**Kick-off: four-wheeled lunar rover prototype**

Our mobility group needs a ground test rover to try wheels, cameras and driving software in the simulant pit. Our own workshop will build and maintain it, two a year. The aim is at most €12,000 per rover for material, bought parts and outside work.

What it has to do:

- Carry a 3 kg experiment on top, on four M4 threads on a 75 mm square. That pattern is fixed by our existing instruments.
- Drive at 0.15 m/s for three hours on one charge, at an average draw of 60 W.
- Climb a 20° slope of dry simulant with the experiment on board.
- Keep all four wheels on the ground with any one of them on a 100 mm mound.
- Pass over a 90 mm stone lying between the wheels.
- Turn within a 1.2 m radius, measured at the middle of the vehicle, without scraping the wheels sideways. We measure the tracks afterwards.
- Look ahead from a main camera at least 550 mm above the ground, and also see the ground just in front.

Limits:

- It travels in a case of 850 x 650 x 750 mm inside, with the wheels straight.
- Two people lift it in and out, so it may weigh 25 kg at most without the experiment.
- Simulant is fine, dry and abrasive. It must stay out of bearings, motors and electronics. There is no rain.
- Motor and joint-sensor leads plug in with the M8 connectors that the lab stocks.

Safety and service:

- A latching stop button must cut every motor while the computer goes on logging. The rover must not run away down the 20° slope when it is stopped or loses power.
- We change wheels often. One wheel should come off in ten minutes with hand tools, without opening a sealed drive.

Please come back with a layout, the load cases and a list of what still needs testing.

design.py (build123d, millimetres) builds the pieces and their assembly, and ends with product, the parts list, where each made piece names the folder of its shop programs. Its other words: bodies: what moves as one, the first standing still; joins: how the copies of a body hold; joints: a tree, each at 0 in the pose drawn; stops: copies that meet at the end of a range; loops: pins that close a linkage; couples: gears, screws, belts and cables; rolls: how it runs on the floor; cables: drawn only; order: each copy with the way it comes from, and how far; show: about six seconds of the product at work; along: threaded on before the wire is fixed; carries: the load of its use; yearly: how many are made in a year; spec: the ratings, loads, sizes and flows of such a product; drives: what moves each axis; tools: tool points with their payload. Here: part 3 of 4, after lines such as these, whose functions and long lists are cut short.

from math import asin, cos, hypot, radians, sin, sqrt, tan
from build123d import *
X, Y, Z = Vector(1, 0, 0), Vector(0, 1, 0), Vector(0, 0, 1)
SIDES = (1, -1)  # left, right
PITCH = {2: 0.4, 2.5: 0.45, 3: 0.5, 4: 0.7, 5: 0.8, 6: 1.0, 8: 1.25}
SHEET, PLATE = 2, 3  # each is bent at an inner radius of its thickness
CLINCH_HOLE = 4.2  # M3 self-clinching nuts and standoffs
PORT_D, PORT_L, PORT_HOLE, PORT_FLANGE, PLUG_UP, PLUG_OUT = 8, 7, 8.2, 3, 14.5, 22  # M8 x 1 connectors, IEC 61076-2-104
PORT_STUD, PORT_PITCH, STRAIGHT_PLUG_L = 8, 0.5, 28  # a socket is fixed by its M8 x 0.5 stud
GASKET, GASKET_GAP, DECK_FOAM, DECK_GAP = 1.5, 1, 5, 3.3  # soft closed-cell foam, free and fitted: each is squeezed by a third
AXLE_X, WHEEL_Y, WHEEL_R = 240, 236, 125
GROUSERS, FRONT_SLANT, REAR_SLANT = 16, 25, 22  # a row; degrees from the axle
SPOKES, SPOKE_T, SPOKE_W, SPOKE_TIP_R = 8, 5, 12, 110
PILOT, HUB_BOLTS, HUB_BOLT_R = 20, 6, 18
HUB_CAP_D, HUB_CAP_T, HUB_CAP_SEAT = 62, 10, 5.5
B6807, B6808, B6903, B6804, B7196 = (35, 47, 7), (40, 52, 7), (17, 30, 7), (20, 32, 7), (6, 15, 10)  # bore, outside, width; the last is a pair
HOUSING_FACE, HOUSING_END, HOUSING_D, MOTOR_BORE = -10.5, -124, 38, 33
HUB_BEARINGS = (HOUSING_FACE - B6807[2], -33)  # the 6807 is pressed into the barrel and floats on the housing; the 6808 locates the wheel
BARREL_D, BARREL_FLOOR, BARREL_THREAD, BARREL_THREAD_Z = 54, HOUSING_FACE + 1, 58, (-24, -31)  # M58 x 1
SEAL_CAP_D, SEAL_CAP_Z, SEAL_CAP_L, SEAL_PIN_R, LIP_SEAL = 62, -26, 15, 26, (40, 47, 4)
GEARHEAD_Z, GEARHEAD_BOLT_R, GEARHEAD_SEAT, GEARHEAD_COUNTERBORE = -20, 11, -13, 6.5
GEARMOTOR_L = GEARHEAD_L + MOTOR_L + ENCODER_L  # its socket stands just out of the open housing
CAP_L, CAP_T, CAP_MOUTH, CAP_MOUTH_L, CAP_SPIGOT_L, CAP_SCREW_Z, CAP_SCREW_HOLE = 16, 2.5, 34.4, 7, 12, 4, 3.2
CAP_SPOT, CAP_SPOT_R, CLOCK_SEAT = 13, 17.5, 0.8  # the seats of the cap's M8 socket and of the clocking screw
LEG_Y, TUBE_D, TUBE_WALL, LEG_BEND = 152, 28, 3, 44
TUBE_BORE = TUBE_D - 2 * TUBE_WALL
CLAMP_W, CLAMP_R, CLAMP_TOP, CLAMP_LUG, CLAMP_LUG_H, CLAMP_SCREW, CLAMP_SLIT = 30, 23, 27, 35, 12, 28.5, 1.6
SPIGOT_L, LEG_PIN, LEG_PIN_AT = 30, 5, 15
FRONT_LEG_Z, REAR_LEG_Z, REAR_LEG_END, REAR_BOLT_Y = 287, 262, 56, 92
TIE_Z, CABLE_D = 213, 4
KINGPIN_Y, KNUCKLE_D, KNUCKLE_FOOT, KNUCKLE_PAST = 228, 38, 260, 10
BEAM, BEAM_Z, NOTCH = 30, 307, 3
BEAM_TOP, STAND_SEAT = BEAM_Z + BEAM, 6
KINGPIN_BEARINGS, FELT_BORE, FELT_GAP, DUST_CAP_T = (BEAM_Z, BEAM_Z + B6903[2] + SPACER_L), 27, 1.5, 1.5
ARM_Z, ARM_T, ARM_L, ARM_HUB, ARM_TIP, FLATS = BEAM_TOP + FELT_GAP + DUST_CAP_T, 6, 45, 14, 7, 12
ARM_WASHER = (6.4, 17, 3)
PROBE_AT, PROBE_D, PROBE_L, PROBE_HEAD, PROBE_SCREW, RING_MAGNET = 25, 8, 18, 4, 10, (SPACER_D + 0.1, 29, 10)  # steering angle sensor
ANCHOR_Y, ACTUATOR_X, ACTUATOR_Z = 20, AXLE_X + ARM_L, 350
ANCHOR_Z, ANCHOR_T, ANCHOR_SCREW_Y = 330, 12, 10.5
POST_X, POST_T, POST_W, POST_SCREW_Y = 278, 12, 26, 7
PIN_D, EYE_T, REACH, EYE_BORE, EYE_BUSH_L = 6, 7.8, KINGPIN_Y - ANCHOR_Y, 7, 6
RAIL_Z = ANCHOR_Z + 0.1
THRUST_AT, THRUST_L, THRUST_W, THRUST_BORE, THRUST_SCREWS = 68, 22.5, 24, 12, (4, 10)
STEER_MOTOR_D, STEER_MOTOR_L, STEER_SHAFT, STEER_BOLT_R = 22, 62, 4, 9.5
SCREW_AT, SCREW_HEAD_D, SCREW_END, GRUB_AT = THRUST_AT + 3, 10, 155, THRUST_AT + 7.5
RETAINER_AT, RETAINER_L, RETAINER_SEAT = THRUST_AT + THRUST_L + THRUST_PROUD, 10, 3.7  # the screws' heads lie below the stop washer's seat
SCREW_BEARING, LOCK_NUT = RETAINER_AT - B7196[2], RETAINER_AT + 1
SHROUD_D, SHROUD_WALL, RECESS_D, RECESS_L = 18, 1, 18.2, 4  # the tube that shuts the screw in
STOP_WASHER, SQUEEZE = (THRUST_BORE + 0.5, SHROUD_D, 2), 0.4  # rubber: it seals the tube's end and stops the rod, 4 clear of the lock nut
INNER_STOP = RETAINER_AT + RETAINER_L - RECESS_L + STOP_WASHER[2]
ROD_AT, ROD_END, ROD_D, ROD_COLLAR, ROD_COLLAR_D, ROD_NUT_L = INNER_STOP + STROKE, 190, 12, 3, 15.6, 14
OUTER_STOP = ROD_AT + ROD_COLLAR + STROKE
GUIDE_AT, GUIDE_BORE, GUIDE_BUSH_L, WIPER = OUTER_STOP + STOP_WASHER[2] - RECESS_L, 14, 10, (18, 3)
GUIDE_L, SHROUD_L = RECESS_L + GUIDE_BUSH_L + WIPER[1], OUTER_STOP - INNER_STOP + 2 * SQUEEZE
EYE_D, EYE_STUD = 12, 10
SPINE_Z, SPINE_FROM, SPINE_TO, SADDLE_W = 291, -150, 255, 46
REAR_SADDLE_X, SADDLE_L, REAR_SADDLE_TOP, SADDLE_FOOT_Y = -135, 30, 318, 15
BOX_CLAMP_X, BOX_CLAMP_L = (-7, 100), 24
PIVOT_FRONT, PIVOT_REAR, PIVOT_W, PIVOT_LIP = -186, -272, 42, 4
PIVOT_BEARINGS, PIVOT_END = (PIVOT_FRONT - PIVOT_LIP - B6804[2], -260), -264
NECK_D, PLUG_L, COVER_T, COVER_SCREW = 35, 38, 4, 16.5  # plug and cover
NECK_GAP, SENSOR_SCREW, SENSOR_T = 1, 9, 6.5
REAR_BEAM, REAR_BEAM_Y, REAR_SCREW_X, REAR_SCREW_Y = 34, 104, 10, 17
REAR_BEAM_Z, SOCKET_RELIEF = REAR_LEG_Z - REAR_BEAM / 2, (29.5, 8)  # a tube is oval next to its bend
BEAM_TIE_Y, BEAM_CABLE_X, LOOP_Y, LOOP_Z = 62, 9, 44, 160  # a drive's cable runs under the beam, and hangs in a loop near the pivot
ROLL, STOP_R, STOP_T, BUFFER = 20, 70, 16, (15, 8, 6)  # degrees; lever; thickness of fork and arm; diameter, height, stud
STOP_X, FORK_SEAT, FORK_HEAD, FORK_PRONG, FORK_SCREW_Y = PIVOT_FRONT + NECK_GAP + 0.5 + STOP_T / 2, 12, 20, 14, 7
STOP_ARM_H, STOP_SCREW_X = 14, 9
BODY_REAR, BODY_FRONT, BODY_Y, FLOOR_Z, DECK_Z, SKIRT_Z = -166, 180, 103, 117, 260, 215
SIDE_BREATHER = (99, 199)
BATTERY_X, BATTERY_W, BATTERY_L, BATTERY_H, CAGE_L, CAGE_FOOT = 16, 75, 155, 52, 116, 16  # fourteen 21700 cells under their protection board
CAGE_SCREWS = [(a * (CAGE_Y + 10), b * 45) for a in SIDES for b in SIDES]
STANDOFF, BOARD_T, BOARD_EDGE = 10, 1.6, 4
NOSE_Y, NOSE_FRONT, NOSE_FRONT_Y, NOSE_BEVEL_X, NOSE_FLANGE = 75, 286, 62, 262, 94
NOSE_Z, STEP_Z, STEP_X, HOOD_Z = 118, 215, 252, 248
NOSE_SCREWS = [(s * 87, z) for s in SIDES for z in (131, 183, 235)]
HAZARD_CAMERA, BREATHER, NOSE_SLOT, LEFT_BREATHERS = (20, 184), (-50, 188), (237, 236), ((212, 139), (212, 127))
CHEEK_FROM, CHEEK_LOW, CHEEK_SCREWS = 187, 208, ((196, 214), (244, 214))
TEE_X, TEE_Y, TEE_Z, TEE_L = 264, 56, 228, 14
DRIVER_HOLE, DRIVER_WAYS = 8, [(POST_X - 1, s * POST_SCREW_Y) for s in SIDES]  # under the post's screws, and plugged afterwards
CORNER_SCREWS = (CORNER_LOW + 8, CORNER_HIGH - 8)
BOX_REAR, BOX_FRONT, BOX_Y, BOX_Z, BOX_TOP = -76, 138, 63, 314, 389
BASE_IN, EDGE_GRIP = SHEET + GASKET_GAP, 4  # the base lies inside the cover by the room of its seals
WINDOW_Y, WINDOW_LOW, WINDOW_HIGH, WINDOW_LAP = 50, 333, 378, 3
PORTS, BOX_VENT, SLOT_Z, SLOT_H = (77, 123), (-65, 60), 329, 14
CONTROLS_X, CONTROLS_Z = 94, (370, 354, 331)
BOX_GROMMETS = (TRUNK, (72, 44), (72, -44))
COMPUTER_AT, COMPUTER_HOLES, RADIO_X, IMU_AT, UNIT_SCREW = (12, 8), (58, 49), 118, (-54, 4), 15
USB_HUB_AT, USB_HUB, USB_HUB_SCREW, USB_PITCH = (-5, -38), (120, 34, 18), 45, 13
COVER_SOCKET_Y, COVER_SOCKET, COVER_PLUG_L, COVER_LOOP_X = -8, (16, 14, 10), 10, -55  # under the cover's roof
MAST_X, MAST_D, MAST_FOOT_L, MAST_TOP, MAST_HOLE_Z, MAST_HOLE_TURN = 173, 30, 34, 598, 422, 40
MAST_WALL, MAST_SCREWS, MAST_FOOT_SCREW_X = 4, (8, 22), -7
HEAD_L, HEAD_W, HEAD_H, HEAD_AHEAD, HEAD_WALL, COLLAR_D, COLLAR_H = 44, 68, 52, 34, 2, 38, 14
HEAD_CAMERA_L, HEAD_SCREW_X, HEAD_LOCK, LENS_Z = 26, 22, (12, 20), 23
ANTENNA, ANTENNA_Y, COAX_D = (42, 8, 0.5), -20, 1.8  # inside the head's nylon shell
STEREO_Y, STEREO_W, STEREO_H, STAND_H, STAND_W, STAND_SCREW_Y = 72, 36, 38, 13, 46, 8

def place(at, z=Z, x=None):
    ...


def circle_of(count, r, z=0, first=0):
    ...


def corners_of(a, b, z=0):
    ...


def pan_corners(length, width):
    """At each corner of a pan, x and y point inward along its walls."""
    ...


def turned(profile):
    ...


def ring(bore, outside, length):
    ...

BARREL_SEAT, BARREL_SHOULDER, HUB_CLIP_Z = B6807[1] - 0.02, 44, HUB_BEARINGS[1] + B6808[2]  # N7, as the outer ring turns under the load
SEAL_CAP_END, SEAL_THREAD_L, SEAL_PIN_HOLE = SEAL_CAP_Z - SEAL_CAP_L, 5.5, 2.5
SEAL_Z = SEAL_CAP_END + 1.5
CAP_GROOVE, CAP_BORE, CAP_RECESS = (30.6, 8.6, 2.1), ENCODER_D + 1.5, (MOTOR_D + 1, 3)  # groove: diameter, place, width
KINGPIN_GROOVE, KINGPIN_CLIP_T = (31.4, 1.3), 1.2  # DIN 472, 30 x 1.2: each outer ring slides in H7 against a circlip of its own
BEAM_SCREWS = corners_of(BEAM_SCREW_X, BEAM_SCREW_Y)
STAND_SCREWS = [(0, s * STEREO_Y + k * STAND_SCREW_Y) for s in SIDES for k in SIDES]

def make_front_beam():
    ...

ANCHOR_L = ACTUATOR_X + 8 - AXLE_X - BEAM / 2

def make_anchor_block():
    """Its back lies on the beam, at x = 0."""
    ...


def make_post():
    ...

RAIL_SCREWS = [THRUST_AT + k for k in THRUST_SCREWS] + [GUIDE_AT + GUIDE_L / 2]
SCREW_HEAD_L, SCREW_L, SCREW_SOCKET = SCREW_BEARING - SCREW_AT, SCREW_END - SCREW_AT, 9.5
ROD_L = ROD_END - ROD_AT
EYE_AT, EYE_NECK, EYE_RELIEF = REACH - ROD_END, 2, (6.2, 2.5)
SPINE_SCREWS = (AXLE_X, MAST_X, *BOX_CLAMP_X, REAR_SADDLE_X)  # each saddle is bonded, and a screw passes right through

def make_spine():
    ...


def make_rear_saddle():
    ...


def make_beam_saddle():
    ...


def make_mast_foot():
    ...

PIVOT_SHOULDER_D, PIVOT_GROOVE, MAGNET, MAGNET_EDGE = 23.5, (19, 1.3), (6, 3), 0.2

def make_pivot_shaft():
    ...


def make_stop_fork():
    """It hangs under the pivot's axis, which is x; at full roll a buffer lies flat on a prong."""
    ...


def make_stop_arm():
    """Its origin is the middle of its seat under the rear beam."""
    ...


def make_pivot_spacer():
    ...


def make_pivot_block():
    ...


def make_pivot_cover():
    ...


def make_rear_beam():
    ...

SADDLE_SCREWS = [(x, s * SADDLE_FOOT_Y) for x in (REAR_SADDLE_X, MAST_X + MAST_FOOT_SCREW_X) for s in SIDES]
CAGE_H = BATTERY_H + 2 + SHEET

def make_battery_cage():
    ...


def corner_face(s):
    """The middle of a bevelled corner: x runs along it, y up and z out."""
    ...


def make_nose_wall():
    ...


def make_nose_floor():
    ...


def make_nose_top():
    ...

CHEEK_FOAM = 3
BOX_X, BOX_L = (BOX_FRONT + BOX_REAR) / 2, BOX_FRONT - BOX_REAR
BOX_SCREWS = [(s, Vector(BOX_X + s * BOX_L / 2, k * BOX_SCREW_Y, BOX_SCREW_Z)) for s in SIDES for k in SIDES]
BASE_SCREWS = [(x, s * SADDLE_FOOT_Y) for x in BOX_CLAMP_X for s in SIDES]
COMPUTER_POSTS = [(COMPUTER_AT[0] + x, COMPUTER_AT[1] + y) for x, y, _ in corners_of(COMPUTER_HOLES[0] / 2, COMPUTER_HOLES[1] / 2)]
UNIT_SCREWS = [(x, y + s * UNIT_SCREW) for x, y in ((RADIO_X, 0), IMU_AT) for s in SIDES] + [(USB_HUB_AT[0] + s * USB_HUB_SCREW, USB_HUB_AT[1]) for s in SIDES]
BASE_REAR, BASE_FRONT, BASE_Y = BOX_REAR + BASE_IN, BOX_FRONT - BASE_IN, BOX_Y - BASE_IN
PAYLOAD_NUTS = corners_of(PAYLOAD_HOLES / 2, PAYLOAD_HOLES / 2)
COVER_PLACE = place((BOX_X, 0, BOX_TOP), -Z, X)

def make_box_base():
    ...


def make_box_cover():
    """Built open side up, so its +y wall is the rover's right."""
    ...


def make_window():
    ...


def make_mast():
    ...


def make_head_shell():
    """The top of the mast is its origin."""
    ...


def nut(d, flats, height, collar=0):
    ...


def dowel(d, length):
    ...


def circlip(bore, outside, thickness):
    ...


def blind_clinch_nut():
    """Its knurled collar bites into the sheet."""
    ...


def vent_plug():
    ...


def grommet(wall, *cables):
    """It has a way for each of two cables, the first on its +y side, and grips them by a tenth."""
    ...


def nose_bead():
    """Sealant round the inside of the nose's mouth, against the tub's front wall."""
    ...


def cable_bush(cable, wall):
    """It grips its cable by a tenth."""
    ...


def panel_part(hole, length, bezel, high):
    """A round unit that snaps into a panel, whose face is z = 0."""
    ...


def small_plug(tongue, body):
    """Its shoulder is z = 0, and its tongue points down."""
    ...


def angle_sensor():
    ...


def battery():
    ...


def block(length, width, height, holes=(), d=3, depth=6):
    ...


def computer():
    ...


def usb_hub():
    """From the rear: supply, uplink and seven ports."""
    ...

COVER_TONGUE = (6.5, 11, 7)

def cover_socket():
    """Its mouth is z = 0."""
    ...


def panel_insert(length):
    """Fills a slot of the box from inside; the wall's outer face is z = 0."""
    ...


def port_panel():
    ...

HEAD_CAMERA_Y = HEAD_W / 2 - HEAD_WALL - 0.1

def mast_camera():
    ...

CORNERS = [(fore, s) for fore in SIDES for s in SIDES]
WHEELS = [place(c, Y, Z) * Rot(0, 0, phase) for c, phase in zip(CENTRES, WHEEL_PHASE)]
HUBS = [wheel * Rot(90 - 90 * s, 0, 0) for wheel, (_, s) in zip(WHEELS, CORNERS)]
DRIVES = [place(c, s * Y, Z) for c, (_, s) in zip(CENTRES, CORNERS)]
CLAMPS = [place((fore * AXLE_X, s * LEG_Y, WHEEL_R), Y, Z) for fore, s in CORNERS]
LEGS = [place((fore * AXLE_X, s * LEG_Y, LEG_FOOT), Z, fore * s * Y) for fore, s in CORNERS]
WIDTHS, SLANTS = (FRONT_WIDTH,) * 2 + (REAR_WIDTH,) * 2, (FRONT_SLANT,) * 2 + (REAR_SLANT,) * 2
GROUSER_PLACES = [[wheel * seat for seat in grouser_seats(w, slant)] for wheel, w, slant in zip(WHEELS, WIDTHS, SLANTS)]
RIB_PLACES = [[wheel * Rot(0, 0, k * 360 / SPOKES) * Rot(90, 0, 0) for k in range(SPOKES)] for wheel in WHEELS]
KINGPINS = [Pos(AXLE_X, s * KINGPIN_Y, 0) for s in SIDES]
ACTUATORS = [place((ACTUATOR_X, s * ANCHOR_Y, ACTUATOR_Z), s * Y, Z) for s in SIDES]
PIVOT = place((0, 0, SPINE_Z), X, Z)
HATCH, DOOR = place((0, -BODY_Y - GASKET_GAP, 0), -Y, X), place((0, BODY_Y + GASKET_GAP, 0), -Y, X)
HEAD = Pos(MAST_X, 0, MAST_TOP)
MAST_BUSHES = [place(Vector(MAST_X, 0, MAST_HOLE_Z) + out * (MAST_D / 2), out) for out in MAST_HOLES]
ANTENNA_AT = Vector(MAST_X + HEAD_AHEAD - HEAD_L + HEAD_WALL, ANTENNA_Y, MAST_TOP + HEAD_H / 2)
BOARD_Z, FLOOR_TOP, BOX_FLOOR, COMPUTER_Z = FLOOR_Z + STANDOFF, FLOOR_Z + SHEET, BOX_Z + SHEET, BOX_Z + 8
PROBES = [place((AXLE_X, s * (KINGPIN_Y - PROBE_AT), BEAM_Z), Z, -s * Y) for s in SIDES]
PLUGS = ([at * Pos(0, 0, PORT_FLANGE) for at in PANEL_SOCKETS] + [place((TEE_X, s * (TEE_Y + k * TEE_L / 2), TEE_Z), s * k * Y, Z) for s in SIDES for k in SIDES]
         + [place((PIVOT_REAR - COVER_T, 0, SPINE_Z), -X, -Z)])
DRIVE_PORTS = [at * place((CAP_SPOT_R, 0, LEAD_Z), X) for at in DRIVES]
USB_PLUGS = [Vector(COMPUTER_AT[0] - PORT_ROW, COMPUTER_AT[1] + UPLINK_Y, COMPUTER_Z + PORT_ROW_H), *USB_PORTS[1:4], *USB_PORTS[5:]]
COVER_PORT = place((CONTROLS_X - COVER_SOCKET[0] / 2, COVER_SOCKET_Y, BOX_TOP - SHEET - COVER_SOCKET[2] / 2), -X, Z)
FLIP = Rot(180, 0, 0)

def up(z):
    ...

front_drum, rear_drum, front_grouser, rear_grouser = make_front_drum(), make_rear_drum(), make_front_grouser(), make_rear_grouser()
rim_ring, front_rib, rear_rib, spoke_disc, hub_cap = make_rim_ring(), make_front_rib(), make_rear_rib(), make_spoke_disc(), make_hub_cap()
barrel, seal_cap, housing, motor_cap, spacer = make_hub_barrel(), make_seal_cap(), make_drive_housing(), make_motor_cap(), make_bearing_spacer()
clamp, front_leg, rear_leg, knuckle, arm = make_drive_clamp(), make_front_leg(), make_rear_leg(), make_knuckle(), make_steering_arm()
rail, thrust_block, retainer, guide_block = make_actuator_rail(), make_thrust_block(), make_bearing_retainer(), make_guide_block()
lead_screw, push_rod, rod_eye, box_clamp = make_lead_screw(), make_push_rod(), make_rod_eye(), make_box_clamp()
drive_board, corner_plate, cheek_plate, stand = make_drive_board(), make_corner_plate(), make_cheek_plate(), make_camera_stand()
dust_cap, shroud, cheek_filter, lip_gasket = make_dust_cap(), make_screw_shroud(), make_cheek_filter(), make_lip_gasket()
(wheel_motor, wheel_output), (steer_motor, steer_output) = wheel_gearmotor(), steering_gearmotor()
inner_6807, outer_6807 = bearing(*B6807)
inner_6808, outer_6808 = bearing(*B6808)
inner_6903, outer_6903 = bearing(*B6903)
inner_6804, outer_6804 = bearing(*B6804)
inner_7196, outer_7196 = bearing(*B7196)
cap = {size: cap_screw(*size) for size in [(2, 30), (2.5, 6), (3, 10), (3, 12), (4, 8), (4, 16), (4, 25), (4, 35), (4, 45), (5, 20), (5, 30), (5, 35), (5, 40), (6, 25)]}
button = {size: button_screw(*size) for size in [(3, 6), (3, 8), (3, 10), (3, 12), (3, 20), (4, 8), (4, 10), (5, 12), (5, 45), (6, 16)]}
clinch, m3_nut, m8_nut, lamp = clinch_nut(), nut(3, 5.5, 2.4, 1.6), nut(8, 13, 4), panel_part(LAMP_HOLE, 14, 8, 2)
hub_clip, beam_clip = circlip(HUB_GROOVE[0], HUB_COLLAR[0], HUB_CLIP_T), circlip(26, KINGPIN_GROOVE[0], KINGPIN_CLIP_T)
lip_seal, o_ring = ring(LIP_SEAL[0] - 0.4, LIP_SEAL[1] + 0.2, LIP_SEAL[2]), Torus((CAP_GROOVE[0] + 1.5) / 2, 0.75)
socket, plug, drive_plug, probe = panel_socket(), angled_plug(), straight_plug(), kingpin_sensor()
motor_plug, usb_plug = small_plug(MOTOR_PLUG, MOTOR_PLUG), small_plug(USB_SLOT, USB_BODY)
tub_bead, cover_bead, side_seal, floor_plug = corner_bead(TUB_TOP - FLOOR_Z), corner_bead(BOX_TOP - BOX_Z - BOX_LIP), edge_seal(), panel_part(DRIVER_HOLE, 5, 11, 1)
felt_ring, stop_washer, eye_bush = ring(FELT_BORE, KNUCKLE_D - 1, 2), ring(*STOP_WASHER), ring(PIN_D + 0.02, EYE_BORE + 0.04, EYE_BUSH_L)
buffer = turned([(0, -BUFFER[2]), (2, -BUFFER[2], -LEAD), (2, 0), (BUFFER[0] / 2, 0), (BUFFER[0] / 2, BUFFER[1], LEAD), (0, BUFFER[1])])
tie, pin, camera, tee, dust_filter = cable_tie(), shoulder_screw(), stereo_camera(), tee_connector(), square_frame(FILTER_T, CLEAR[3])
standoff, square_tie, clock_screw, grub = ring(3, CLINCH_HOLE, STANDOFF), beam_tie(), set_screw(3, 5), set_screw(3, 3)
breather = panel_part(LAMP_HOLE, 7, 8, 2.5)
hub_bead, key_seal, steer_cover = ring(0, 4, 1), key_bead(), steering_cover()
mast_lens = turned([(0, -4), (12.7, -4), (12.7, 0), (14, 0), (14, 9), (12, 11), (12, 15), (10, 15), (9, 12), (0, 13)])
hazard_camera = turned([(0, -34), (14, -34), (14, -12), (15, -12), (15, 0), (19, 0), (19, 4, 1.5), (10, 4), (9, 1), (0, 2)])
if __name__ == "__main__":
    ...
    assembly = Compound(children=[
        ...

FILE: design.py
        Pos(BATTERY_X, 0, FLOOR_TOP) * battery(),  # Battery-1
        Pos(BATTERY_X, 0, FLOOR_TOP + CAGE_H - SHEET - 3) * block(50, 100, 3),  # Battery pad-1
        Pos(BATTERY_X, 0, FLOOR_TOP) * make_battery_cage(),  # Battery cage-1
        *[Pos(BATTERY_X + x, y, FLOOR_TOP + SHEET) * clinch for x, y in CAGE_SCREWS],  # Cage nut
        *[Pos(BATTERY_X + x, y, FLOOR_Z) * FLIP * button[3, 6] for x, y in CAGE_SCREWS],  # Cage screw

        up(0) * make_nose_wall(),  # Nose wall-1
        up(NOSE_Z) * make_nose_floor(),  # Nose floor-1
        up(0) * make_nose_top(),  # Nose top-1
        up(0) * nose_bead(),  # Nose bead-1
        *[Pos(x, y, NOSE_Z) * FLIP * floor_plug for x, y in DRIVER_WAYS],  # Floor plug
        *[place((BODY_FRONT + SHEET, y, z), X) * button[3, 6] for y, z in NOSE_SCREWS],  # Nose screw
        *[corner_face(s) * corner_plate for s in SIDES],  # Corner plate
        *[corner_face(s) * Pos(0, z, -SHEET) * FLIP * clinch for s in SIDES for z in CORNER_SCREWS],  # Corner nut
        *[corner_face(s) * Pos(0, z, SHEET) * button[3, 6] for s in SIDES for z in CORNER_SCREWS],  # Corner screw
        *[place((0, s * (NOSE_Y + SHEET / 2) + SHEET / 2, 0), -Y, X) * cheek_plate for s in SIDES],  # Cheek plate
        *[place((0, s * (NOSE_Y - CHEEK_FOAM / 2) + CHEEK_FOAM / 2, 0), -Y, X) * cheek_filter for s in SIDES],  # Cheek filter
        *[place((x, s * (NOSE_Y - SHEET), z), -s * Y) * clinch for s in SIDES for x, z in CHEEK_SCREWS],  # Cheek nut
        *[place((x, s * (NOSE_Y + SHEET), z), s * Y) * button[3, 6] for s in SIDES for x, z in CHEEK_SCREWS],  # Cheek screw
        place((NOSE_FRONT, *HAZARD_CAMERA), X) * hazard_camera,  # Hazard camera-1
        place((NOSE_FRONT - SHEET, *HAZARD_CAMERA), -X) * ring(30, 36, 5),  # Camera nut-1
        place((NOSE_FRONT, *BREATHER), X) * breather,  # Breather-1
        HATCH * Pos(*SIDE_BREATHER, -GASKET_GAP) * breather,  # Breather-2
        *[place((x, NOSE_Y, z), Y) * breather for x, z in LEFT_BREATHERS],  # Breather
        *[Pos(TEE_X, s * TEE_Y, STEP_Z) * tee for s in SIDES],  # Tee connector
        *[Pos(TEE_X, s * TEE_Y, STEP_Z - SHEET) * FLIP * nut(12, 15, 4) for s in SIDES],  # Tee nut
        Pos(POST_X, 0, STEP_Z) * make_post(),  # Post-1
        *[Pos(POST_X, s * POST_SCREW_Y, STEP_Z - SHEET) * FLIP * button[4, 10] for s in SIDES],  # Post foot screw
        Pos(POST_X, 0, ANCHOR_Z) * cap[5, 20],  # Post screw-1

        up(SPINE_Z) * make_spine(),  # Spine-1
        place((SPINE_TO, 0, SPINE_Z), X) * turned([(0, -10), (TUBE_BORE / 2 + 0.1, -10, -1), (TUBE_BORE / 2 + 0.1, 0), (TUBE_D / 2, 0), (TUBE_D / 2, 3, 2), (0, 3)]),  # Spine plug-1
        Pos(REAR_SADDLE_X, 0, SPINE_Z) * make_rear_saddle(),  # Rear saddle-1
        *[Pos(x, 0, SPINE_Z) * box_clamp for x in BOX_CLAMP_X],  # Box clamp
        Pos(MAST_X, 0, SPINE_Z) * make_mast_foot(),  # Mast foot-1
        Pos(AXLE_X, 0, SPINE_Z) * make_beam_saddle(),  # Beam saddle-1
        *[place((x, SADDLE_W / 2, SPINE_Z), Y) * button[5, 45] for x in SPINE_SCREWS],  # Spine screw
        *[Pos(x, y, DECK_Z - PLATE) * FLIP * button[5, 12] for x, y in SADDLE_SCREWS],  # Saddle screw

        Pos(AXLE_X, 0, BEAM_Z) * make_front_beam(),  # Front beam-1
        *[Pos(AXLE_X + x, y, BEAM_TOP) * cap[5, 35] for x, y, _ in BEAM_SCREWS],  # Beam screw
        Pos(AXLE_X + BEAM / 2, 0, ANCHOR_Z - ANCHOR_T) * make_anchor_block(),  # Anchor block-1
        *[place((AXLE_X + BEAM / 2 + ANCHOR_L, s * ANCHOR_SCREW_Y, ANCHOR_Z - ANCHOR_T / 2), X) * cap[4, 45] for s in SIDES],  # Anchor screw
        *[Pos(AXLE_X, s * STEREO_Y, BEAM_TOP) * stand for s in SIDES],  # Camera stand
        *[Pos(AXLE_X, s * STEREO_Y, BEAM_TOP + STAND_H) * camera for s in SIDES],  # Stereo camera
        *[Pos(AXLE_X, y, BEAM_TOP - STAND_SEAT) * FLIP * cap[4, 25] for _, y in STAND_SCREWS],  # Stand screw
        *[at * up(z) * outer_6903 for at in KINGPINS for z in KINGPIN_BEARINGS],  # Kingpin outer ring
        *[at * up(z) * inner_6903 for at in KINGPINS for z in KINGPIN_BEARINGS],  # Kingpin inner ring
        *[at * up(z) * beam_clip for at in KINGPINS for z in (KINGPIN_BEARINGS[0] + B6903[2], KINGPIN_BEARINGS[1] - KINGPIN_CLIP_T)],  # Kingpin circlip
        *[at * up(BEAM_Z + (BEAM - RING_MAGNET[2]) / 2) * ring(*RING_MAGNET) for at in KINGPINS],  # Ring magnet
        *[at * probe for at in PROBES],  # Kingpin sensor
        *[at * Pos(PROBE_SCREW, 0, -SHEET) * FLIP * button[3, 8] for at in PROBES],  # Probe screw
        *[at * end * felt_ring for at in KINGPINS for end in (up(BEAM_Z - FELT_GAP), up(BEAM_TOP + FELT_GAP) * FLIP)],  # Felt ring
        *[at * up(BEAM_TOP) * dust_cap for at in KINGPINS],  # Dust cap
        *[place((AXLE_X, s * KINGPIN_Y, FRONT_LEG_Z), Z, -s * Y) * knuckle for s in SIDES],  # Knuckle
        *[place((AXLE_X - 18, s * KINGPIN_Y, FRONT_LEG_Z), X) * dowel(LEG_PIN, 36) for s in SIDES],  # Knuckle pin
        *[at * up(ARM_Z) * arm for at in KINGPINS],  # Steering arm
        *[at * up(ARM_Z + ARM_T) * ring(*ARM_WASHER) for at in KINGPINS],  # Arm washer
        *[at * up(ARM_Z + ARM_T + ARM_WASHER[2]) * button[6, 16] for at in KINGPINS],  # Arm screw

        *[place((ACTUATOR_X, s * ANCHOR_Y, RAIL_Z), Z, s * Y) * rail for s in SIDES],  # Actuator rail
        *[at * up(THRUST_AT) * thrust_block for at in ACTUATORS],  # Thrust block
        *[at * up(RETAINER_AT) * retainer for at in ACTUATORS],  # Bearing retainer
        *[at * up(GUIDE_AT) * guide_block for at in ACTUATORS],  # Guide block
        *[at * up(GUIDE_AT + RECESS_L) * ring(ROD_D, GUIDE_BORE + 0.04, GUIDE_BUSH_L) for at in ACTUATORS],  # Guide bush
        *[at * up(GUIDE_AT + GUIDE_L - WIPER[1]) * ring(ROD_D - 0.4, WIPER[0] + 0.2, WIPER[1]) for at in ACTUATORS],  # Rod wiper
        *[at * up(z) * stop_washer for at in ACTUATORS for z in (INNER_STOP - STOP_WASHER[2], OUTER_STOP)],  # Stop washer
        *[at * up(INNER_STOP - SQUEEZE) * shroud for at in ACTUATORS],  # Screw shroud
        *[at * place((THRUST_W / 2, 0, GRUB_AT), X) * vent_plug() for at in ACTUATORS],  # Vent plug
        *[Pos(ACTUATOR_X, s * (ANCHOR_Y + k), RAIL_Z) * FLIP * cap[3, 12] for s in SIDES for k in RAIL_SCREWS],  # Rail screw
        *[at * up(THRUST_AT) * steer_motor for at in ACTUATORS],  # Steering motor
        *[at * up(THRUST_AT) * steer_output for at in ACTUATORS],  # Steering motor shaft
        *[at * up(THRUST_AT) * Rot(0, 0, 90 - 90 * s) * steer_cover for at, s in zip(ACTUATORS, SIDES)],  # Steering motor cover
        *[at * Pos(p) * cap[2, 30] for at in ACTUATORS for p in circle_of(4, STEER_BOLT_R, RETAINER_AT + RETAINER_SEAT, 45)],  # Steering motor screw
        *[at * up(SCREW_BEARING) * outer_7196 for at in ACTUATORS],  # Thrust outer ring
        *[at * up(SCREW_BEARING) * inner_7196 for at in ACTUATORS],  # Thrust inner ring
        *[at * up(SCREW_AT) * lead_screw for at in ACTUATORS],  # Lead screw
        *[at * place((4.5, 0, GRUB_AT), X) * grub for at in ACTUATORS],  # Coupling screw
        *[at * up(LOCK_NUT - 1) * ring(6.05, 8.5, 1) for at in ACTUATORS],  # Shim ring
        *[at * up(LOCK_NUT) * nut(6, 10, 3) for at in ACTUATORS],  # Lock nut
        *[at * up(ROD_AT) * push_rod for at in ACTUATORS],  # Push rod
        *[at * up(ROD_END) * rod_eye for at in ACTUATORS],  # Rod eye
        *[Pos(ACTUATOR_X, s * y, z) * eye_bush for s in SIDES for y, z in ((ANCHOR_Y, RAIL_Z), (KINGPIN_Y, ACTUATOR_Z - EYE_T / 2))],  # Eye bush
        *[Pos(ACTUATOR_X, s * ANCHOR_Y, ANCHOR_Z + 8) * pin for s in SIDES],  # Anchor pin

        *[Pos(ACTUATOR_X, s * KINGPIN_Y, ARM_Z + ARM_T + 8) * pin for s in SIDES],  # Arm pin
        *[Pos(ACTUATOR_X, s * KINGPIN_Y, ARM_Z) * FLIP * nut(5, 8, 2.5) for s in SIDES],  # Arm pin nut

        PIVOT * make_pivot_shaft(),  # Pivot shaft-1
        Pos(STOP_X, 0, SPINE_Z) * make_stop_fork(),  # Stop fork-1
        *[Pos(STOP_X, s * FORK_SCREW_Y, SPINE_Z - FORK_SEAT - FORK_HEAD) * FLIP * cap[5, 30] for s in SIDES],  # Fork screw
        PIVOT * up(PIVOT_END) * turned([(0, 0), (MAGNET[0] / 2, 0, -MAGNET_EDGE), (MAGNET[0] / 2, MAGNET[1], -MAGNET_EDGE), (0, MAGNET[1])]),  # Sensor magnet-1
        *[PIVOT * up(z) * inner_6804 for z in PIVOT_BEARINGS],  # Pivot inner ring
        *[PIVOT * up(z) * outer_6804 for z in PIVOT_BEARINGS],  # Pivot outer ring
        PIVOT * up(PIVOT_BEARINGS[1] + B6804[2]) * make_pivot_spacer(),  # Pivot spacer-1
        PIVOT * up(PIVOT_BEARINGS[1] - 1.2) * circlip(PIVOT_GROOVE[0], 23.6, 1.2),  # Pivot circlip-1
        PIVOT * up(PIVOT_REAR) * make_pivot_block(),  # Pivot block-1
        PIVOT * up(PIVOT_REAR) * make_pivot_cover(),  # Pivot cover-1
        *[PIVOT * Pos(p) * FLIP * cap[3, 10] for p in corners_of(COVER_SCREW, COVER_SCREW, PIVOT_REAR - COVER_T)],  # Pivot cover screw
        PIVOT * up(PIVOT_REAR) * angle_sensor(),  # Angle sensor-1
        *[PIVOT * Pos(p) * FLIP * button[3, 8] for p in circle_of(2, SENSOR_SCREW, PIVOT_REAR - COVER_T)],  # Sensor screw
        Pos(-AXLE_X, 0, REAR_BEAM_Z + NOTCH) * make_stop_arm(),  # Stop arm-1
        *[Pos(s * STOP_SCREW_X - AXLE_X, 0, REAR_BEAM_Z + NOTCH - STOP_ARM_H) * FLIP * cap[6, 25] for s in SIDES],  # Stop screw
        *[place((STOP_X, s * STOP_T / 2, SPINE_Z - STOP_R), s * Y) * buffer for s in SIDES],  # Buffer
        Pos(-AXLE_X, 0, REAR_LEG_Z) * make_rear_beam(),  # Rear beam-1
        *[Pos(x - AXLE_X, y, REAR_BEAM_Z) * FLIP * cap[4, 35] for x, y, _ in corners_of(REAR_SCREW_X, REAR_SCREW_Y)],  # Rear beam screw
        *[Pos(-AXLE_X, s * REAR_BOLT_Y, REAR_LEG_Z + REAR_BEAM / 2) * cap[5, 40] for s in SIDES],  # Leg bolt
        *[Pos(-AXLE_X, s * REAR_BOLT_Y, REAR_BEAM_Z) * FLIP * nut(5, 8, 4.7, 1.5) for s in SIDES],  # Leg nut

        *[at * front_leg for at in LEGS[:2]],  # Front leg
        *[at * rear_leg for at in LEGS[2:]],  # Rear leg
        *[place((fore * AXLE_X, s * LEG_Y, TIE_Z), Z, -s * Y) * tie for fore, s in CORNERS],  # Cable tie
        *[place((-AXLE_X, s * BEAM_TIE_Y, REAR_LEG_Z), -Y, X) * square_tie for s in SIDES],  # Beam tie
        *[at * clamp for at in CLAMPS],  # Drive clamp
        *[at * place((CLAMP_TOP + LEG_PIN_AT, -13, 0), Y) * dowel(LEG_PIN, 26) for at in CLAMPS],  # Leg pin
        *[at * place((-CLAMP_LUG_H, -CLAMP_SCREW, 0), -X) * cap[5, 20] for at in CLAMPS],  # Clamp screw
        *[at * place((0, HOUSING_D / 2 - CLOCK_SEAT + 5, 0), Y) * clock_screw for at in CLAMPS],  # Clocking screw
        *[at * housing for at in DRIVES],  # Drive housing
        *[at * up(GEARHEAD_Z) * wheel_motor for at in DRIVES],  # Wheel motor
        *[at * up(GEARHEAD_Z) * wheel_output for at in HUBS],  # Wheel motor shaft
        *[at * Pos(p) * button[3, 12] for at in DRIVES for p in circle_of(4, GEARHEAD_BOLT_R, GEARHEAD_SEAT, 45)],  # Wheel motor screw
        *[at * up(GEARHEAD_Z - GEARMOTOR_L) * FLIP * motor_plug for at in DRIVES],  # Motor plug
        *[at * up(HOUSING_END) * motor_cap for at in DRIVES],  # Motor cap
        *[at * up(HOUSING_END + CAP_GROOVE[1] + CAP_GROOVE[2] / 2) * o_ring for at in DRIVES],  # Cap O-ring
        *[at * place((0, s * HOUSING_D / 2, HOUSING_END + CAP_SCREW_Z), s * Y) * button[3, 8] for at in DRIVES for s in SIDES],  # Motor cap screw
        *[at * socket for at in DRIVE_PORTS],  # Drive socket
        *[at * up(PORT_FLANGE) * drive_plug for at in DRIVE_PORTS],  # Drive plug
        *[at * seal_cap for at in HUBS],  # Seal cap
        *[at * up(SEAL_Z) * lip_seal for at in HUBS],  # Lip seal
        *[at * up(HUB_BEARINGS[0]) * outer_6807 for at in HUBS],  # Hub outer ring
        *[at * up(HUB_BEARINGS[0]) * inner_6807 for at in DRIVES],  # Hub inner ring
        *[at * up(HUB_BEARINGS[1]) * outer_6808 for at in HUBS],  # Tail outer ring
        *[at * up(HUB_BEARINGS[1]) * inner_6808 for at in DRIVES],  # Tail inner ring
        *[at * up(KINGPIN_BEARINGS[0] + B6903[2]) * spacer for at in KINGPINS],  # Bearing spacer
        *[at * up(HUB_CLIP_Z) * hub_clip for at in DRIVES],  # Hub circlip
        *[at * barrel for at in HUBS],  # Hub barrel
        *[at * Pos(p) * hub_bead for at in HUBS for p in circle_of(HUB_BOLTS, HUB_BOLT_R, BARREL_FLOOR)],  # Hub bead
        *[at * key_seal for at in HUBS],  # Key bead

        *[at * spoke_disc for at in WHEELS],  # Spoke disc
        *[at * front_rib for wheel in RIB_PLACES[:2] for at in wheel],  # Front rib
        *[at * rear_rib for wheel in RIB_PLACES[2:] for at in wheel],  # Rear rib
        *[at * up(s * (width - PLATE) / 2) * rim_ring for at, width in zip(WHEELS, WIDTHS) for s in SIDES],  # Rim ring
        *[at * front_drum for at in WHEELS[:2]],  # Front drum
        *[at * rear_drum for at in WHEELS[2:]],  # Rear drum
        *[at * front_grouser for wheel in GROUSER_PLACES[:2] for at in wheel],  # Front grouser
        *[at * rear_grouser for wheel in GROUSER_PLACES[2:] for at in wheel],  # Rear grouser
        *[at * up(SPOKE_T / 2) * hub_cap for at in HUBS],  # Hub cap
        *[at * Pos(p) * cap[4, 16] for at in HUBS for p in circle_of(HUB_BOLTS, HUB_BOLT_R, SPOKE_T / 2 + HUB_CAP_SEAT)],  # Hub screw

        up(BOX_Z) * make_box_base(),  # Box base-1
        *[Pos(x, y, BOX_FLOOR) * button[4, 10] for x, y in BASE_SCREWS],  # Base screw
        *[place(at - X * (s * (BASE_IN + SHEET)), -s * X) * clinch for s, at in BOX_SCREWS],  # Base nut
        *[Pos(BOX_X, 0, BOX_Z) * Rot(0, 0, 90 - 90 * s) * Pos(0, BASE_Y) * side_seal for s in SIDES],  # Edge seal
        *[place((x, 0, BOX_Z), s * X, s * Y) * lip_gasket for s, x in zip(SIDES, (BASE_FRONT, BASE_REAR))],  # Lip gasket
        Pos(*BOX_GROMMETS[0], BOX_Z) * grommet(SHEET, 5, 3),  # Trunk grommet-1
        Pos(*BOX_GROMMETS[1], BOX_Z) * grommet(SHEET, 3, 3),  # Box grommet-1
        Pos(*BOX_GROMMETS[2], BOX_Z) * grommet(SHEET, COAX_D, 3),  # Coax grommet-1
        *[Pos(x, y, BOX_Z) * ring(2.5, CLINCH_HOLE, COMPUTER_Z - BOX_Z) for x, y in COMPUTER_POSTS],  # Computer standoff
        Pos(*COMPUTER_AT, COMPUTER_Z) * computer(),  # Computer-1
        *[Pos(x, y, COMPUTER_Z + BOARD_T) * cap[2.5, 6] for x, y in COMPUTER_POSTS],  # Computer screw
        Pos(RADIO_X, 0, BOX_FLOOR) * block(16, 60, 58, [(0, s * UNIT_SCREW) for s in SIDES]),  # Radio-1
        Pos(*IMU_AT, BOX_FLOOR) * block(26, 40, 14, [(0, s * UNIT_SCREW) for s in SIDES]),  # Inertial unit-1
        Pos(*USB_HUB_AT, BOX_FLOOR) * usb_hub(),  # USB hub-1
        *[Pos(at) * usb_plug for at in USB_PLUGS],  # USB plug
        *[Pos(x, y, BOX_Z) * FLIP * button[3, 6] for x, y in UNIT_SCREWS],  # Unit screw
        COVER_PLACE * make_box_cover(),  # Box cover-1
        *[COVER_PLACE * at * cover_bead for at in pan_corners(BOX_L, 2 * BOX_Y)],  # Cover bead
        *[place(at, s * X) * button[3, 8] for s, at in BOX_SCREWS],  # Cover screw
        COVER_PORT * cover_socket(),  # Cover socket-1
        COVER_PORT * small_plug(COVER_TONGUE, (8, 13, COVER_PLUG_L)),  # Cover plug-1
        *[COVER_PLACE * Pos(x, y, SHEET) * blind_clinch_nut() for x, y, _ in PAYLOAD_NUTS],  # Payload nut
        place((BOX_FRONT - 2 * SHEET, 0, (WINDOW_LOW + WINDOW_HIGH) / 2), X, Y) * make_window(),  # Window-1
        place((sum(PORTS) / 2, -BOX_Y, SLOT_Z), -Y, X) * port_panel(),  # Port panel-1
        place((sum(BOX_VENT) / 2, BOX_Y, SLOT_Z), Y, X) * panel_insert(BOX_VENT[1] - BOX_VENT[0]),  # Box filter-1
        place((CONTROLS_X, BOX_Y, CONTROLS_Z[0]), Y) * panel_part(10, 16, 13, 4),  # Reset button-1
        *[place((CONTROLS_X, BOX_Y, z), Y) * lamp for z in CONTROLS_Z[1:]],  # Lamp

        Pos(MAST_X, 0, BOX_Z) * make_mast(),  # Mast-1
        MAST_BUSHES[0] * cable_bush(3, MAST_WALL + 1.2),  # Mast bush-1
        MAST_BUSHES[1] * cable_bush(COAX_D, MAST_WALL + 1.2),  # Coax bush-1
        *[place((MAST_X, MAST_D / 2, BOX_Z + z), Y) * button[4, 10] for z in MAST_SCREWS],  # Mast screw
        HEAD * make_head_shell(),  # Head shell-1
        *[HEAD * place((0, s * COLLAR_D / 2, -COLLAR_H / 2), s * Y) * button[4, 8] for s in SIDES],  # Collar screw
        place(ANTENNA_AT, X, Z) * block(*ANTENNA),  # Antenna-1
        HEAD * mast_camera(),  # Mast camera-1
        HEAD * place((HEAD_AHEAD, 0, LENS_Z), X) * mast_lens,  # Mast lens-1
        *[HEAD * place((HEAD_SCREW_X, s * HEAD_W / 2, HEAD_H / 2), s * Y) * cap[4, 8] for s in SIDES],  # Camera screw
        *[HEAD * place((HEAD_LOCK[0], s * HEAD_W / 2, HEAD_LOCK[1]), s * Y) * button[3, 6] for s in SIDES],  # Head screw
    ])


# ---------------------------------------------------------------- product
def copies(name, count, group=0):
    """The names of that group of count copies."""
    return [f"{name}-{group * count + k + 1}" for k in range(count)]


def set_of(k, *pieces):
    """The copies of the k-th like assembly; a piece is a name, or a name and a count."""
    return [c for p in pieces for c in (copies(p, 1, k) if isinstance(p, str) else copies(*p, k))]


def put(names, way=None, travel=30):
    step = {"put": [names] if isinstance(names, str) else list(names)}
    return step if way is None else {**step, "from": list(way), "travel": travel}


def in_place(names, how):
    return {"put": names, "in_place": how}


def group(name, *steps):
    return {"group": name, "steps": list(steps)}


def made(name, material, finish, **more):
    return {name: {"folder": name.lower().replace(" ", "_"), "material": material, "finish": finish, **more}}


def thread(d, start, end, male=False, pitch=None):
    return {"male": male, "d": d, "pitch": pitch or PITCH[d], "from": list(start), "to": list(end)}


def tapped(points, d, inward):
    return [thread(d, Vector(p), Vector(p) + inward) for p in points]


def unit(name, finish, material, grams, **more):
    return {"bought": name, "finish": finish, "material": material, "grams": grams, **more}


AL, AL_SHEET, STAINLESS = "aluminium 6061-T6", "aluminium 5052-H32", "stainless steel 303"
WHITE, BLACK, TREAD = "#e6e6e0 paint", "#17171a anodised", "#303033 anodised"
WHEEL_MOTOR = "geared DC motor 32 x 106 mm, 24 V 15 W, 500:1 in four stages, 6 N m at 14.2 rpm, 12 N m peak, with encoder and rear socket"
STEERING_MOTOR = "geared DC motor 22 mm, 24 V 14 W, 11:1, with encoder"

PIECES = {}
for name in ("Front drum", "Rear drum", "Front grouser", "Rear grouser", "Rim ring", "Front rib", "Rear rib", "Spoke disc"):
    PIECES |= made(name, AL_SHEET, TREAD)
for name in ("Tub", "Deck", "Hatch", "Service door", "Nose wall", "Nose floor", "Nose top", "Cheek plate", "Corner plate", "Box base", "Box cover"):
    PIECES |= made(name, AL_SHEET, WHITE)
for name in ("Drive clamp", "Front beam", "Anchor block", "Post", "Rear saddle", "Box clamp", "Mast foot", "Beam saddle",
             "Pivot block", "Pivot cover", "Rear beam", "Stop fork", "Stop arm", "Mast", "Camera stand"):
    PIECES |= made(name, AL, WHITE)
for name in ("Spine", "Front leg", "Rear leg"):
    PIECES |= made(name, "stainless steel 304", WHITE)
for name in ("Hub cap", "Dust cap", "Steering arm", "Actuator rail", "Thrust block", "Bearing retainer", "Guide block"):
    PIECES |= made(name, AL, BLACK)
for name in ("Deck gasket", "Hatch gasket", "Door gasket", "Lip gasket", "Cheek filter"):  # self-adhesive sheet
    PIECES |= made(name, "foam", "black foam")
for piece in (made("Drive housing", AL, WHITE),
              made("Motor cap", AL, WHITE, threads=[thread(PORT_D, (CAP_SPOT_R, 0, -CAP_L / 2), (CAP_BORE / 2, 0, -CAP_L / 2), pitch=PORT_PITCH)]),
              made("Hub barrel", "aluminium 7075-T6", BLACK, threads=[thread(BARREL_THREAD, *[(0, 0, z) for z in BARREL_THREAD_Z], True, 1)]),
              made("Seal cap", "brass C360", "brass", threads=[thread(BARREL_THREAD, (0, 0, SEAL_CAP_Z), (0, 0, SEAL_CAP_Z - SEAL_THREAD_L), pitch=1)]),
              made("Lead screw", STAINLESS, "stainless steel", threads=[thread(6, (0, 0, SCREW_HEAD_L + B7196[2]), (0, 0, SCREW_L), True)]),
              made("Push rod", "phosphor bronze", "nickel", threads=[thread(6, (0, 0, 0), (0, 0, ROD_NUT_L)), thread(8, (0, 0, ROD_L), (0, 0, ROD_L - EYE_STUD - 2))]),
              made("Rod eye", AL, BLACK, threads=[thread(8, (0, 0, -EYE_RELIEF[1]), (0, 0, -EYE_STUD), True)]),
              made("Pivot shaft", STAINLESS, "stainless steel"),
              made("Bearing spacer", AL, "aluminium"), made("Pivot spacer", AL, "aluminium"), made("Knuckle", "aluminium 7075-T6", WHITE),
              made("Screw shroud", "stainless steel 304", "stainless steel"),
              made("Battery cage", AL_SHEET, "aluminium"), made("Window", "acrylic", "#15151c plastic"), made("Head shell", "PA12", "#e6e6e0 plastic"),
              made("Drive board", "FR4", "green plastic"), made("Power board", "FR4", "green plastic")):
    PIECES |= piece

STANDARD = {
    "CLINCH M3": ("Tub nut", "Cage nut", "Corner nut", "Cheek nut", "Base nut"), "STANDOFF M3x10": ("Standoff",), "STANDOFF M2.5x8": ("Computer standoff",),
    "ISO7380 M3x6": ("Board screw", "Cage screw", "Nose screw", "Corner screw", "Cheek screw", "Unit screw", "Head screw"), "ISO7380 M3x12": ("Wheel motor screw",),
    "ISO7380 M3x8": ("Deck screw", "Hatch screw", "Door screw", "Cover screw", "Sensor screw", "Probe screw", "Motor cap screw"),
    "ISO7380 M3x20": ("Fan screw",), "ISO7380 M4x8": ("Collar screw",),
    "ISO7380 M4x10": ("Post foot screw", "Base screw", "Mast screw"), "ISO7380 M5x12": ("Saddle screw",),
    "ISO7380 M5x45": ("Spine screw",), "ISO7380 M3x10": ("Outlet screw",), "ISO7380 M6x16": ("Arm screw",),
    "ISO4762 M2x30": ("Steering motor screw",), "ISO4762 M2.5x6": ("Computer screw",),
    "ISO4762 M3x10": ("Pivot cover screw",), "ISO4762 M3x12": ("Rail screw",), "ISO4762 M4x8": ("Camera screw",),
    "ISO4762 M4x16": ("Hub screw",), "ISO4762 M4x25": ("Stand screw",), "ISO4762 M4x35": ("Rear beam screw",), "ISO4762 M4x45": ("Anchor screw",),
    "ISO4762 M5x20": ("Post screw", "Clamp screw"), "ISO4762 M5x30": ("Fork screw",), "ISO4762 M5x35": ("Beam screw",), "ISO4762 M5x40": ("Leg bolt",),
    "ISO4762 M6x25": ("Stop screw",),
    "ISO4026 M3x3": ("Coupling screw",), "ISO4026 M3x5": ("Clocking screw",),
    "ISO10511 M3": ("Vent nut",), "ISO7040 M5": ("Leg nut",), "ISO4035 M5": ("Arm pin nut",), "ISO4035 M6": ("Lock nut",), "ISO4035 M8x1": ("Socket nut",), "ISO4035 M8x0.5": ("Panel nut",),
    "ISO2338 5x26": ("Leg pin",), "ISO2338 5x36": ("Knuckle pin",),
    "BEARING 6903": ("Kingpin inner ring", "Kingpin outer ring"), "BEARING 6804": ("Pivot inner ring", "Pivot outer ring"),
    "ORING 30x1.5": ("Cap O-ring",), "JACK 5.5x2.1": ("Charge socket",),
}
PIECES |= {name: {"bought": size} for size, names in STANDARD.items() for name in names}
PIECES |= {name: unit("shoulder screw ISO 7379, 6 x 8, M5", "blackened steel", "steel", 6, threads=[thread(5, (0, 0, -8), (0, 0, -17.5), True)]) for name in ("Anchor pin", "Arm pin")}
for name, size, grams in (("Hub", "sealed ball bearing 6807, 35 x 47 x 7", (12, 17)), ("Tail", "sealed ball bearing 6808, 40 x 52 x 7", (14, 20)),
                          ("Thrust", "matched pair of angular-contact ball bearings 719/6, 25 deg, 6 x 15 x 10, 1.3 kN static thrust each way", (3, 5))):
    PIECES |= {f"{name} {which} ring": unit(size, "steel", "bearing steel 100Cr6", weight) for which, weight in zip(("inner", "outer"), grams)}
PIECES |= {name: unit("panel socket M8 with leads, 6 poles, 30 V 1.5 A", "nickel", "brass", 7,
                      threads=[thread(PORT_D, (0, 0, 0), (0, 0, -PORT_STUD), True, PORT_PITCH), thread(PORT_D, (0, 0, PORT_FLANGE), (0, 0, PORT_FLANGE + PORT_L), True, 1)])
           for name in ("Panel socket", "Drive socket")}
PIECES |= {name: unit(f"{shape} plug M8, 6 poles, 30 V 1.5 A, moulded on its cable", "black plastic", "PA6", 5, threads=[thread(PORT_D, (0, 0, 0), (0, 0, PORT_L + 1), pitch=1)])
           for name, shape in (("Plug", "angled"), ("Drive plug", "straight"))}
PIECES |= {name: unit("bead of polyurethane sealant", "#e6e6e0 rubber", "rubber", grams) for name, grams in (("Tub bead", 1.5), ("Cover bead", 0.7), ("Nose bead", 15), ("Hub bead", 0.02), ("Key bead", 0.01))}
PIECES |= {name: unit(f"split sealing grommet for a 20 mm hole in {wall} mm sheet, cables {cables}", "black rubber", "rubber EPDM", 2.5)
           for name, wall, cables in (("Deck grommet", PLATE, "5 and 3"), ("Trunk grommet", SHEET, "5 and 3"), ("Box grommet", SHEET, "3 and 3"), ("Coax grommet", SHEET, "1.8 and 3"))}
PIECES |= {
    "Wheel motor": unit(WHEEL_MOTOR, "steel", "steel", 380, threads=tapped(circle_of(4, GEARHEAD_BOLT_R, 0, 45), 3, -6 * Z)),
    "Wheel motor shaft": unit(WHEEL_MOTOR, "steel", "steel", 15),
    "Steering motor": unit(STEERING_MOTOR, "#14182a paint", "steel", 115, threads=tapped(circle_of(4, STEER_BOLT_R, 0, 45), 2, -4 * Z)),
    "Steering motor shaft": unit(STEERING_MOTOR, "steel", "steel", 2),
    "Steering motor cover": unit("thin adhesive-lined heat-shrink sleeve for 22 mm, with a film disc", "black plastic", "LDPE", 2.5, flexible=True),
    "Hub circlip": unit("snap ring SW 40, 40 x 1.5", "blackened steel", "spring steel", 3.3, flexible=True),
    "Pivot circlip": unit("circlip DIN 471, 20 x 1.2", "blackened steel", "spring steel", 1.3, flexible=True),
    "Kingpin circlip": unit("circlip DIN 472, 30 x 1.2", "blackened steel", "spring steel", 2, flexible=True),
    "Guide bush": unit("plain bush 12 x 14 x 10, PTFE on steel", "steel", "steel", 3),
    "Eye bush": unit("dry-running plastic bush 6 x 7 x 6", "dark grey plastic", "PA6-GF30", 0.1),
    "Rod wiper": unit("rod wiper 12 x 18 x 3", "black rubber", "rubber NBR", 0.6),
    "Stop washer": unit("rubber washer 12.5 x 18 x 2, 90 Shore A", "black rubber", "rubber NBR", 0.3),
    "Vent plug": unit("sintered vent plug M5", "blackened steel", "sintered bronze", 0.9, threads=[thread(5, (0, 0, 0), (0, 0, -4), True)]),
    "Felt ring": unit("self-adhesive felt ring 27 x 37 x 2", "grey felt", "felt", 0.3),
    "Ring magnet": unit("ring magnet 29 x 20 x 10, N42H, magnetised across, north pole marked", "nickel", "steel", 26),
    "Sensor magnet": unit("disc magnet 6 x 3, N35, magnetised across", "nickel", "steel", 0.6),
    "Payload nut": unit("blind self-clinching nut M4 with knurled collar", "zinc steel", "steel", 1.5, threads=[thread(4, (0, 0, -1.4), (0, 0, 8))]),
    "Shim ring": unit("shim ring 6 x 8.5 x 1", "steel", "steel", 0.2),
    "Arm washer": unit("hardened washer DIN 6340, 6.4 x 17 x 3", "blackened steel", "steel", 4.6),
    "Lip seal": unit("shaft seal 40 x 47 x 4", "black rubber", "rubber NBR", 4),
    "Buffer": unit("rubber buffer 15 x 8 with a steel stud M4 x 6", "black rubber", "rubber NR", 4, threads=[thread(4, (0, 0, 0), (0, 0, -BUFFER[2]), True)]),
    "Mast bush": unit("split cable bush for a 10 mm hole, 3 mm cable", "black rubber", "rubber EPDM", 0.9),
    "Coax bush": unit("split cable bush for a 10 mm hole, 1.8 mm cable", "black rubber", "rubber EPDM", 0.9),
    "Edge seal": unit("self-adhesive sponge edge seal, U for 2 mm sheet, 1.5 thick", "grey foam", "foam", 1.5),
    "Floor plug": unit("snap-in blanking plug 8 mm", "white plastic", "PA6", 0.3),
    "Spine plug": unit("ribbed tube end plug for 28 x 3", "#9aa2b0 plastic", "LDPE", 3),
    "Motor plug": unit("keyed crimp plug, 6 poles, 2 A", "white plastic", "PA6", 0.3),
    "USB plug": unit("plug USB-A, moulded on its cable", "black plastic", "PVC", 5),
    "Cover socket": unit("keyed crimp socket, 10 poles, 2 A", "black plastic", "PA6", 2),
    "Cover plug": unit("keyed crimp plug, 10 poles, 2 A", "black plastic", "PA6", 1.5),
    "Beam tie": unit("long cable tie 4 mm with cable eye", "white plastic", "PA6", 0.8, flexible=True),
    "Cable tie": unit("cable tie 4 mm with cable eye", "white plastic", "PA6", 0.6, flexible=True),
    "Dust filter": unit("fan filter 50 mm, mesh in a frame", "black plastic", "ABS", 4),
    "Box filter": unit("vent filter strip 125 x 14", "black plastic", "ABS", 6),
    "Breather": unit("snap-in breather vent 6 mm", "black plastic", "PA6", 0.5),
    "Fan": unit("fan 50 x 10, 24 V 1.5 W", "black plastic", "PBT-GF30", 20),
    "Battery": unit("lithium-ion battery 7S2P, 25.2 V 8 Ah, 20 A, with protection board and thermistor", "blue plastic", "PVC", 1100),
    "Battery pad": unit("foam pad 100 x 50 x 3", "black foam", "foam", 2),
    "Lamp": unit("snap-in LED indicator 6 mm, 5 mA", "black plastic", "PC", 1),
    "Reset button": unit("snap-in push button 10 mm, 0.1 A", "black plastic", "PC", 3),
    "Main switch": unit("snap-in rocker switch 21 x 15, 30 V 12 A", "black plastic", "PA6", 5),
    "Stop button": unit("emergency stop button 22 mm, latching, 24 V 3 A", "red plastic", "PC", 35, threads=[thread(22, (0, 0, 0), (0, 0, -12), True, 1)]),
    "Stop button nut": unit("ring nut M22 x 1", "black plastic", "PA6", 2, threads=[thread(22, (0, 0, 0), (0, 0, 6), pitch=1)]),
    "Tee connector": unit("panel T connector, M12 to two M8 of 6 poles, 30 V 1.5 A", "#55503c paint", "brass", 30,
                          threads=[thread(12, (0, 0, 0), (0, 0, -10), True, 1)]
                          + [thread(PORT_D, (0, s * TEE_L / 2, TEE_Z - STEP_Z), (0, s * (TEE_L / 2 + PORT_L), TEE_Z - STEP_Z), True, 1) for s in SIDES]),
    "Tee nut": unit("panel nut M12 x 1", "brass", "brass", 3, threads=[thread(12, (0, 0, 0), (0, 0, 4), pitch=1)]),
    "Hazard camera": unit("panel camera M30, USB, 5 V 1 W", "black plastic", "aluminium", 50, threads=[thread(30, (0, 0, 0), (0, 0, -12), True, 1.5)]),
    "Camera nut": unit("ring nut M30 x 1.5", "black plastic", "PA6", 2, threads=[thread(30, (0, 0, 0), (0, 0, 5), pitch=1.5)]),
    "Stereo camera": unit("machine vision camera, USB, 5 V 2 W, with lens", "#12141f paint", "aluminium", 85, threads=tapped([(0, s * STAND_SCREW_Y) for s in SIDES], 4, 8 * Z)),
    "Mast camera": unit("navigation camera, C-mount, USB, 5 V 2.5 W", "black plastic", "aluminium", 110,
                        threads=[thread(25.4, (HEAD_AHEAD, 0, LENS_Z), (HEAD_AHEAD - 5, 0, LENS_Z), pitch=0.794)]
                        + [thread(4, (HEAD_SCREW_X, s * HEAD_CAMERA_Y, HEAD_H / 2), (HEAD_SCREW_X, s * (HEAD_CAMERA_Y - 8), HEAD_H / 2)) for s in SIDES]
                        + [thread(3, (HEAD_LOCK[0], s * HEAD_CAMERA_Y, HEAD_LOCK[1]), (HEAD_LOCK[0], s * (HEAD_CAMERA_Y - 6), HEAD_LOCK[1])) for s in SIDES]),
    "Mast lens": unit("C-mount lens 6 mm", "aluminium", "aluminium", 30, threads=[thread(25.4, (0, 0, 0), (0, 0, -4), True, 0.794)]),
    "Angle sensor": unit("magnetic absolute angle sensor 24 mm with M8 socket, 3.3 V 15 mA", "black plastic", "PBT-GF30", 8,
                         threads=tapped(circle_of(2, SENSOR_SCREW), 3, 5 * Z) + [thread(PORT_D, (0, 0, -COVER_T), (0, 0, -COVER_T - PORT_L), True, 1)]),
    "Kingpin sensor": unit("off-axis magnetic absolute angle sensor, 8 mm probe, 3.3 V 15 mA", "black plastic", "PBT-GF30", 3),
    "Antenna": unit("self-adhesive 2.4 GHz dipole antenna with coax lead", "black plastic", "PET", 1),
    "Computer": unit("single-board computer with heat sink, CAN and USB, 9 to 36 V 8 W", "green plastic", "FR4", 95),
    "Radio": unit("2.4 GHz diversity radio modem with patch antenna and coax socket, USB, 5 V 1.5 W", "grey plastic", "ABS", 60, threads=tapped([(0, s * UNIT_SCREW) for s in SIDES], 3, 6 * Z)),
    "Inertial unit": unit("inertial measurement unit, USB, 5 V 0.3 W", "orange paint", "aluminium", 25, threads=tapped([(0, s * UNIT_SCREW) for s in SIDES], 3, 6 * Z)),
    "USB hub": unit("powered USB 3.0 hub, 7 ports, with its own converter, 9 to 36 V in, 5 V 3 A out", "grey paint", "aluminium", 95,
                    threads=tapped([(s * USB_HUB_SCREW, 0) for s in SIDES], 3, 6 * Z)),
    "Port panel": unit("panel module with three USB sockets on one lead, each limited to 0.5 A", "black plastic", "ABS", 12),
}


def wheel_parts(k):
    """Drum, ribs and grousers of a wheel."""
    end = "Front" if k < 2 else "Rear"
    return f"{end} drum-{k % 2 + 1}", copies(f"{end} rib", SPOKES, k % 2), copies(f"{end} grouser", 2 * GROUSERS, k % 2)


LEG_NAMES = copies("Front leg", 2) + copies("Rear leg", 2)
DRIVE_SET = ("Drive clamp", "Leg pin", "Clamp screw", "Clocking screw", "Cable tie", "Drive housing", "Wheel motor", ("Wheel motor screw", 4), "Motor cap", "Cap O-ring",
             ("Motor cap screw", 2), "Motor plug", "Drive socket", "Drive plug", "Hub inner ring", "Tail inner ring", "Hub circlip")
PLUG_NAMES = copies("Plug", len(PLUGS))
BODIES = {"frame": ["Tub-1"], "rear axle": set_of(0, "Pivot block", "Pivot cover", ("Pivot cover screw", 4), ("Pivot outer ring", 2), "Angle sensor", ("Sensor screw", 2), "Stop arm",
                                                 ("Stop screw", 2), ("Buffer", 2), "Rear beam", ("Rear beam screw", 4), ("Leg bolt", 2), ("Leg nut", 2), ("Rear leg", 2), ("Beam tie", 2))
          + set_of(2, *DRIVE_SET) + set_of(3, *DRIVE_SET) + PLUG_NAMES[-1:]}
JOINTS = [{"name": "rear roll", "type": "hinge", "on": "frame", "moves": "rear axle", "at": [-AXLE_X, 0, SPINE_Z], "axis": [1, 0, 0], "range": [-ROLL, ROLL], "holds_by": "load", "lifted": True}]
STOPS = [{"joint": "rear roll", "at": s * ROLL, "between": [name, "Stop fork-1"]} for s, name in zip(SIDES, copies("Buffer", 2))]
# Window, box filter and port panel expand more than the cover: they are bedded in 0.5 of the elastic polyurethane sealant, which is not drawn
# Saddle screw, thread lock; Base screw, thread lock; Post foot screw, thread lock: they clamp painted sheet, and are shut in afterwards.
# Clamp screw, thread lock: it is tightened to 2 N m only, so that the lugs do not dent the drive housing.
# The lead screws are greased inside their shrouds; the eyes run dry, and the ball bearings are sealed.
# A steering drive is rated at its kingpin: 130 N at the rod give 5 N m at full lock. The bridge's 0.7 A give 205 N, or 8 N m; 240 N with fresh grease.
LOOPS, COUPLES, MOTORS, JOINS = [], [], [], []
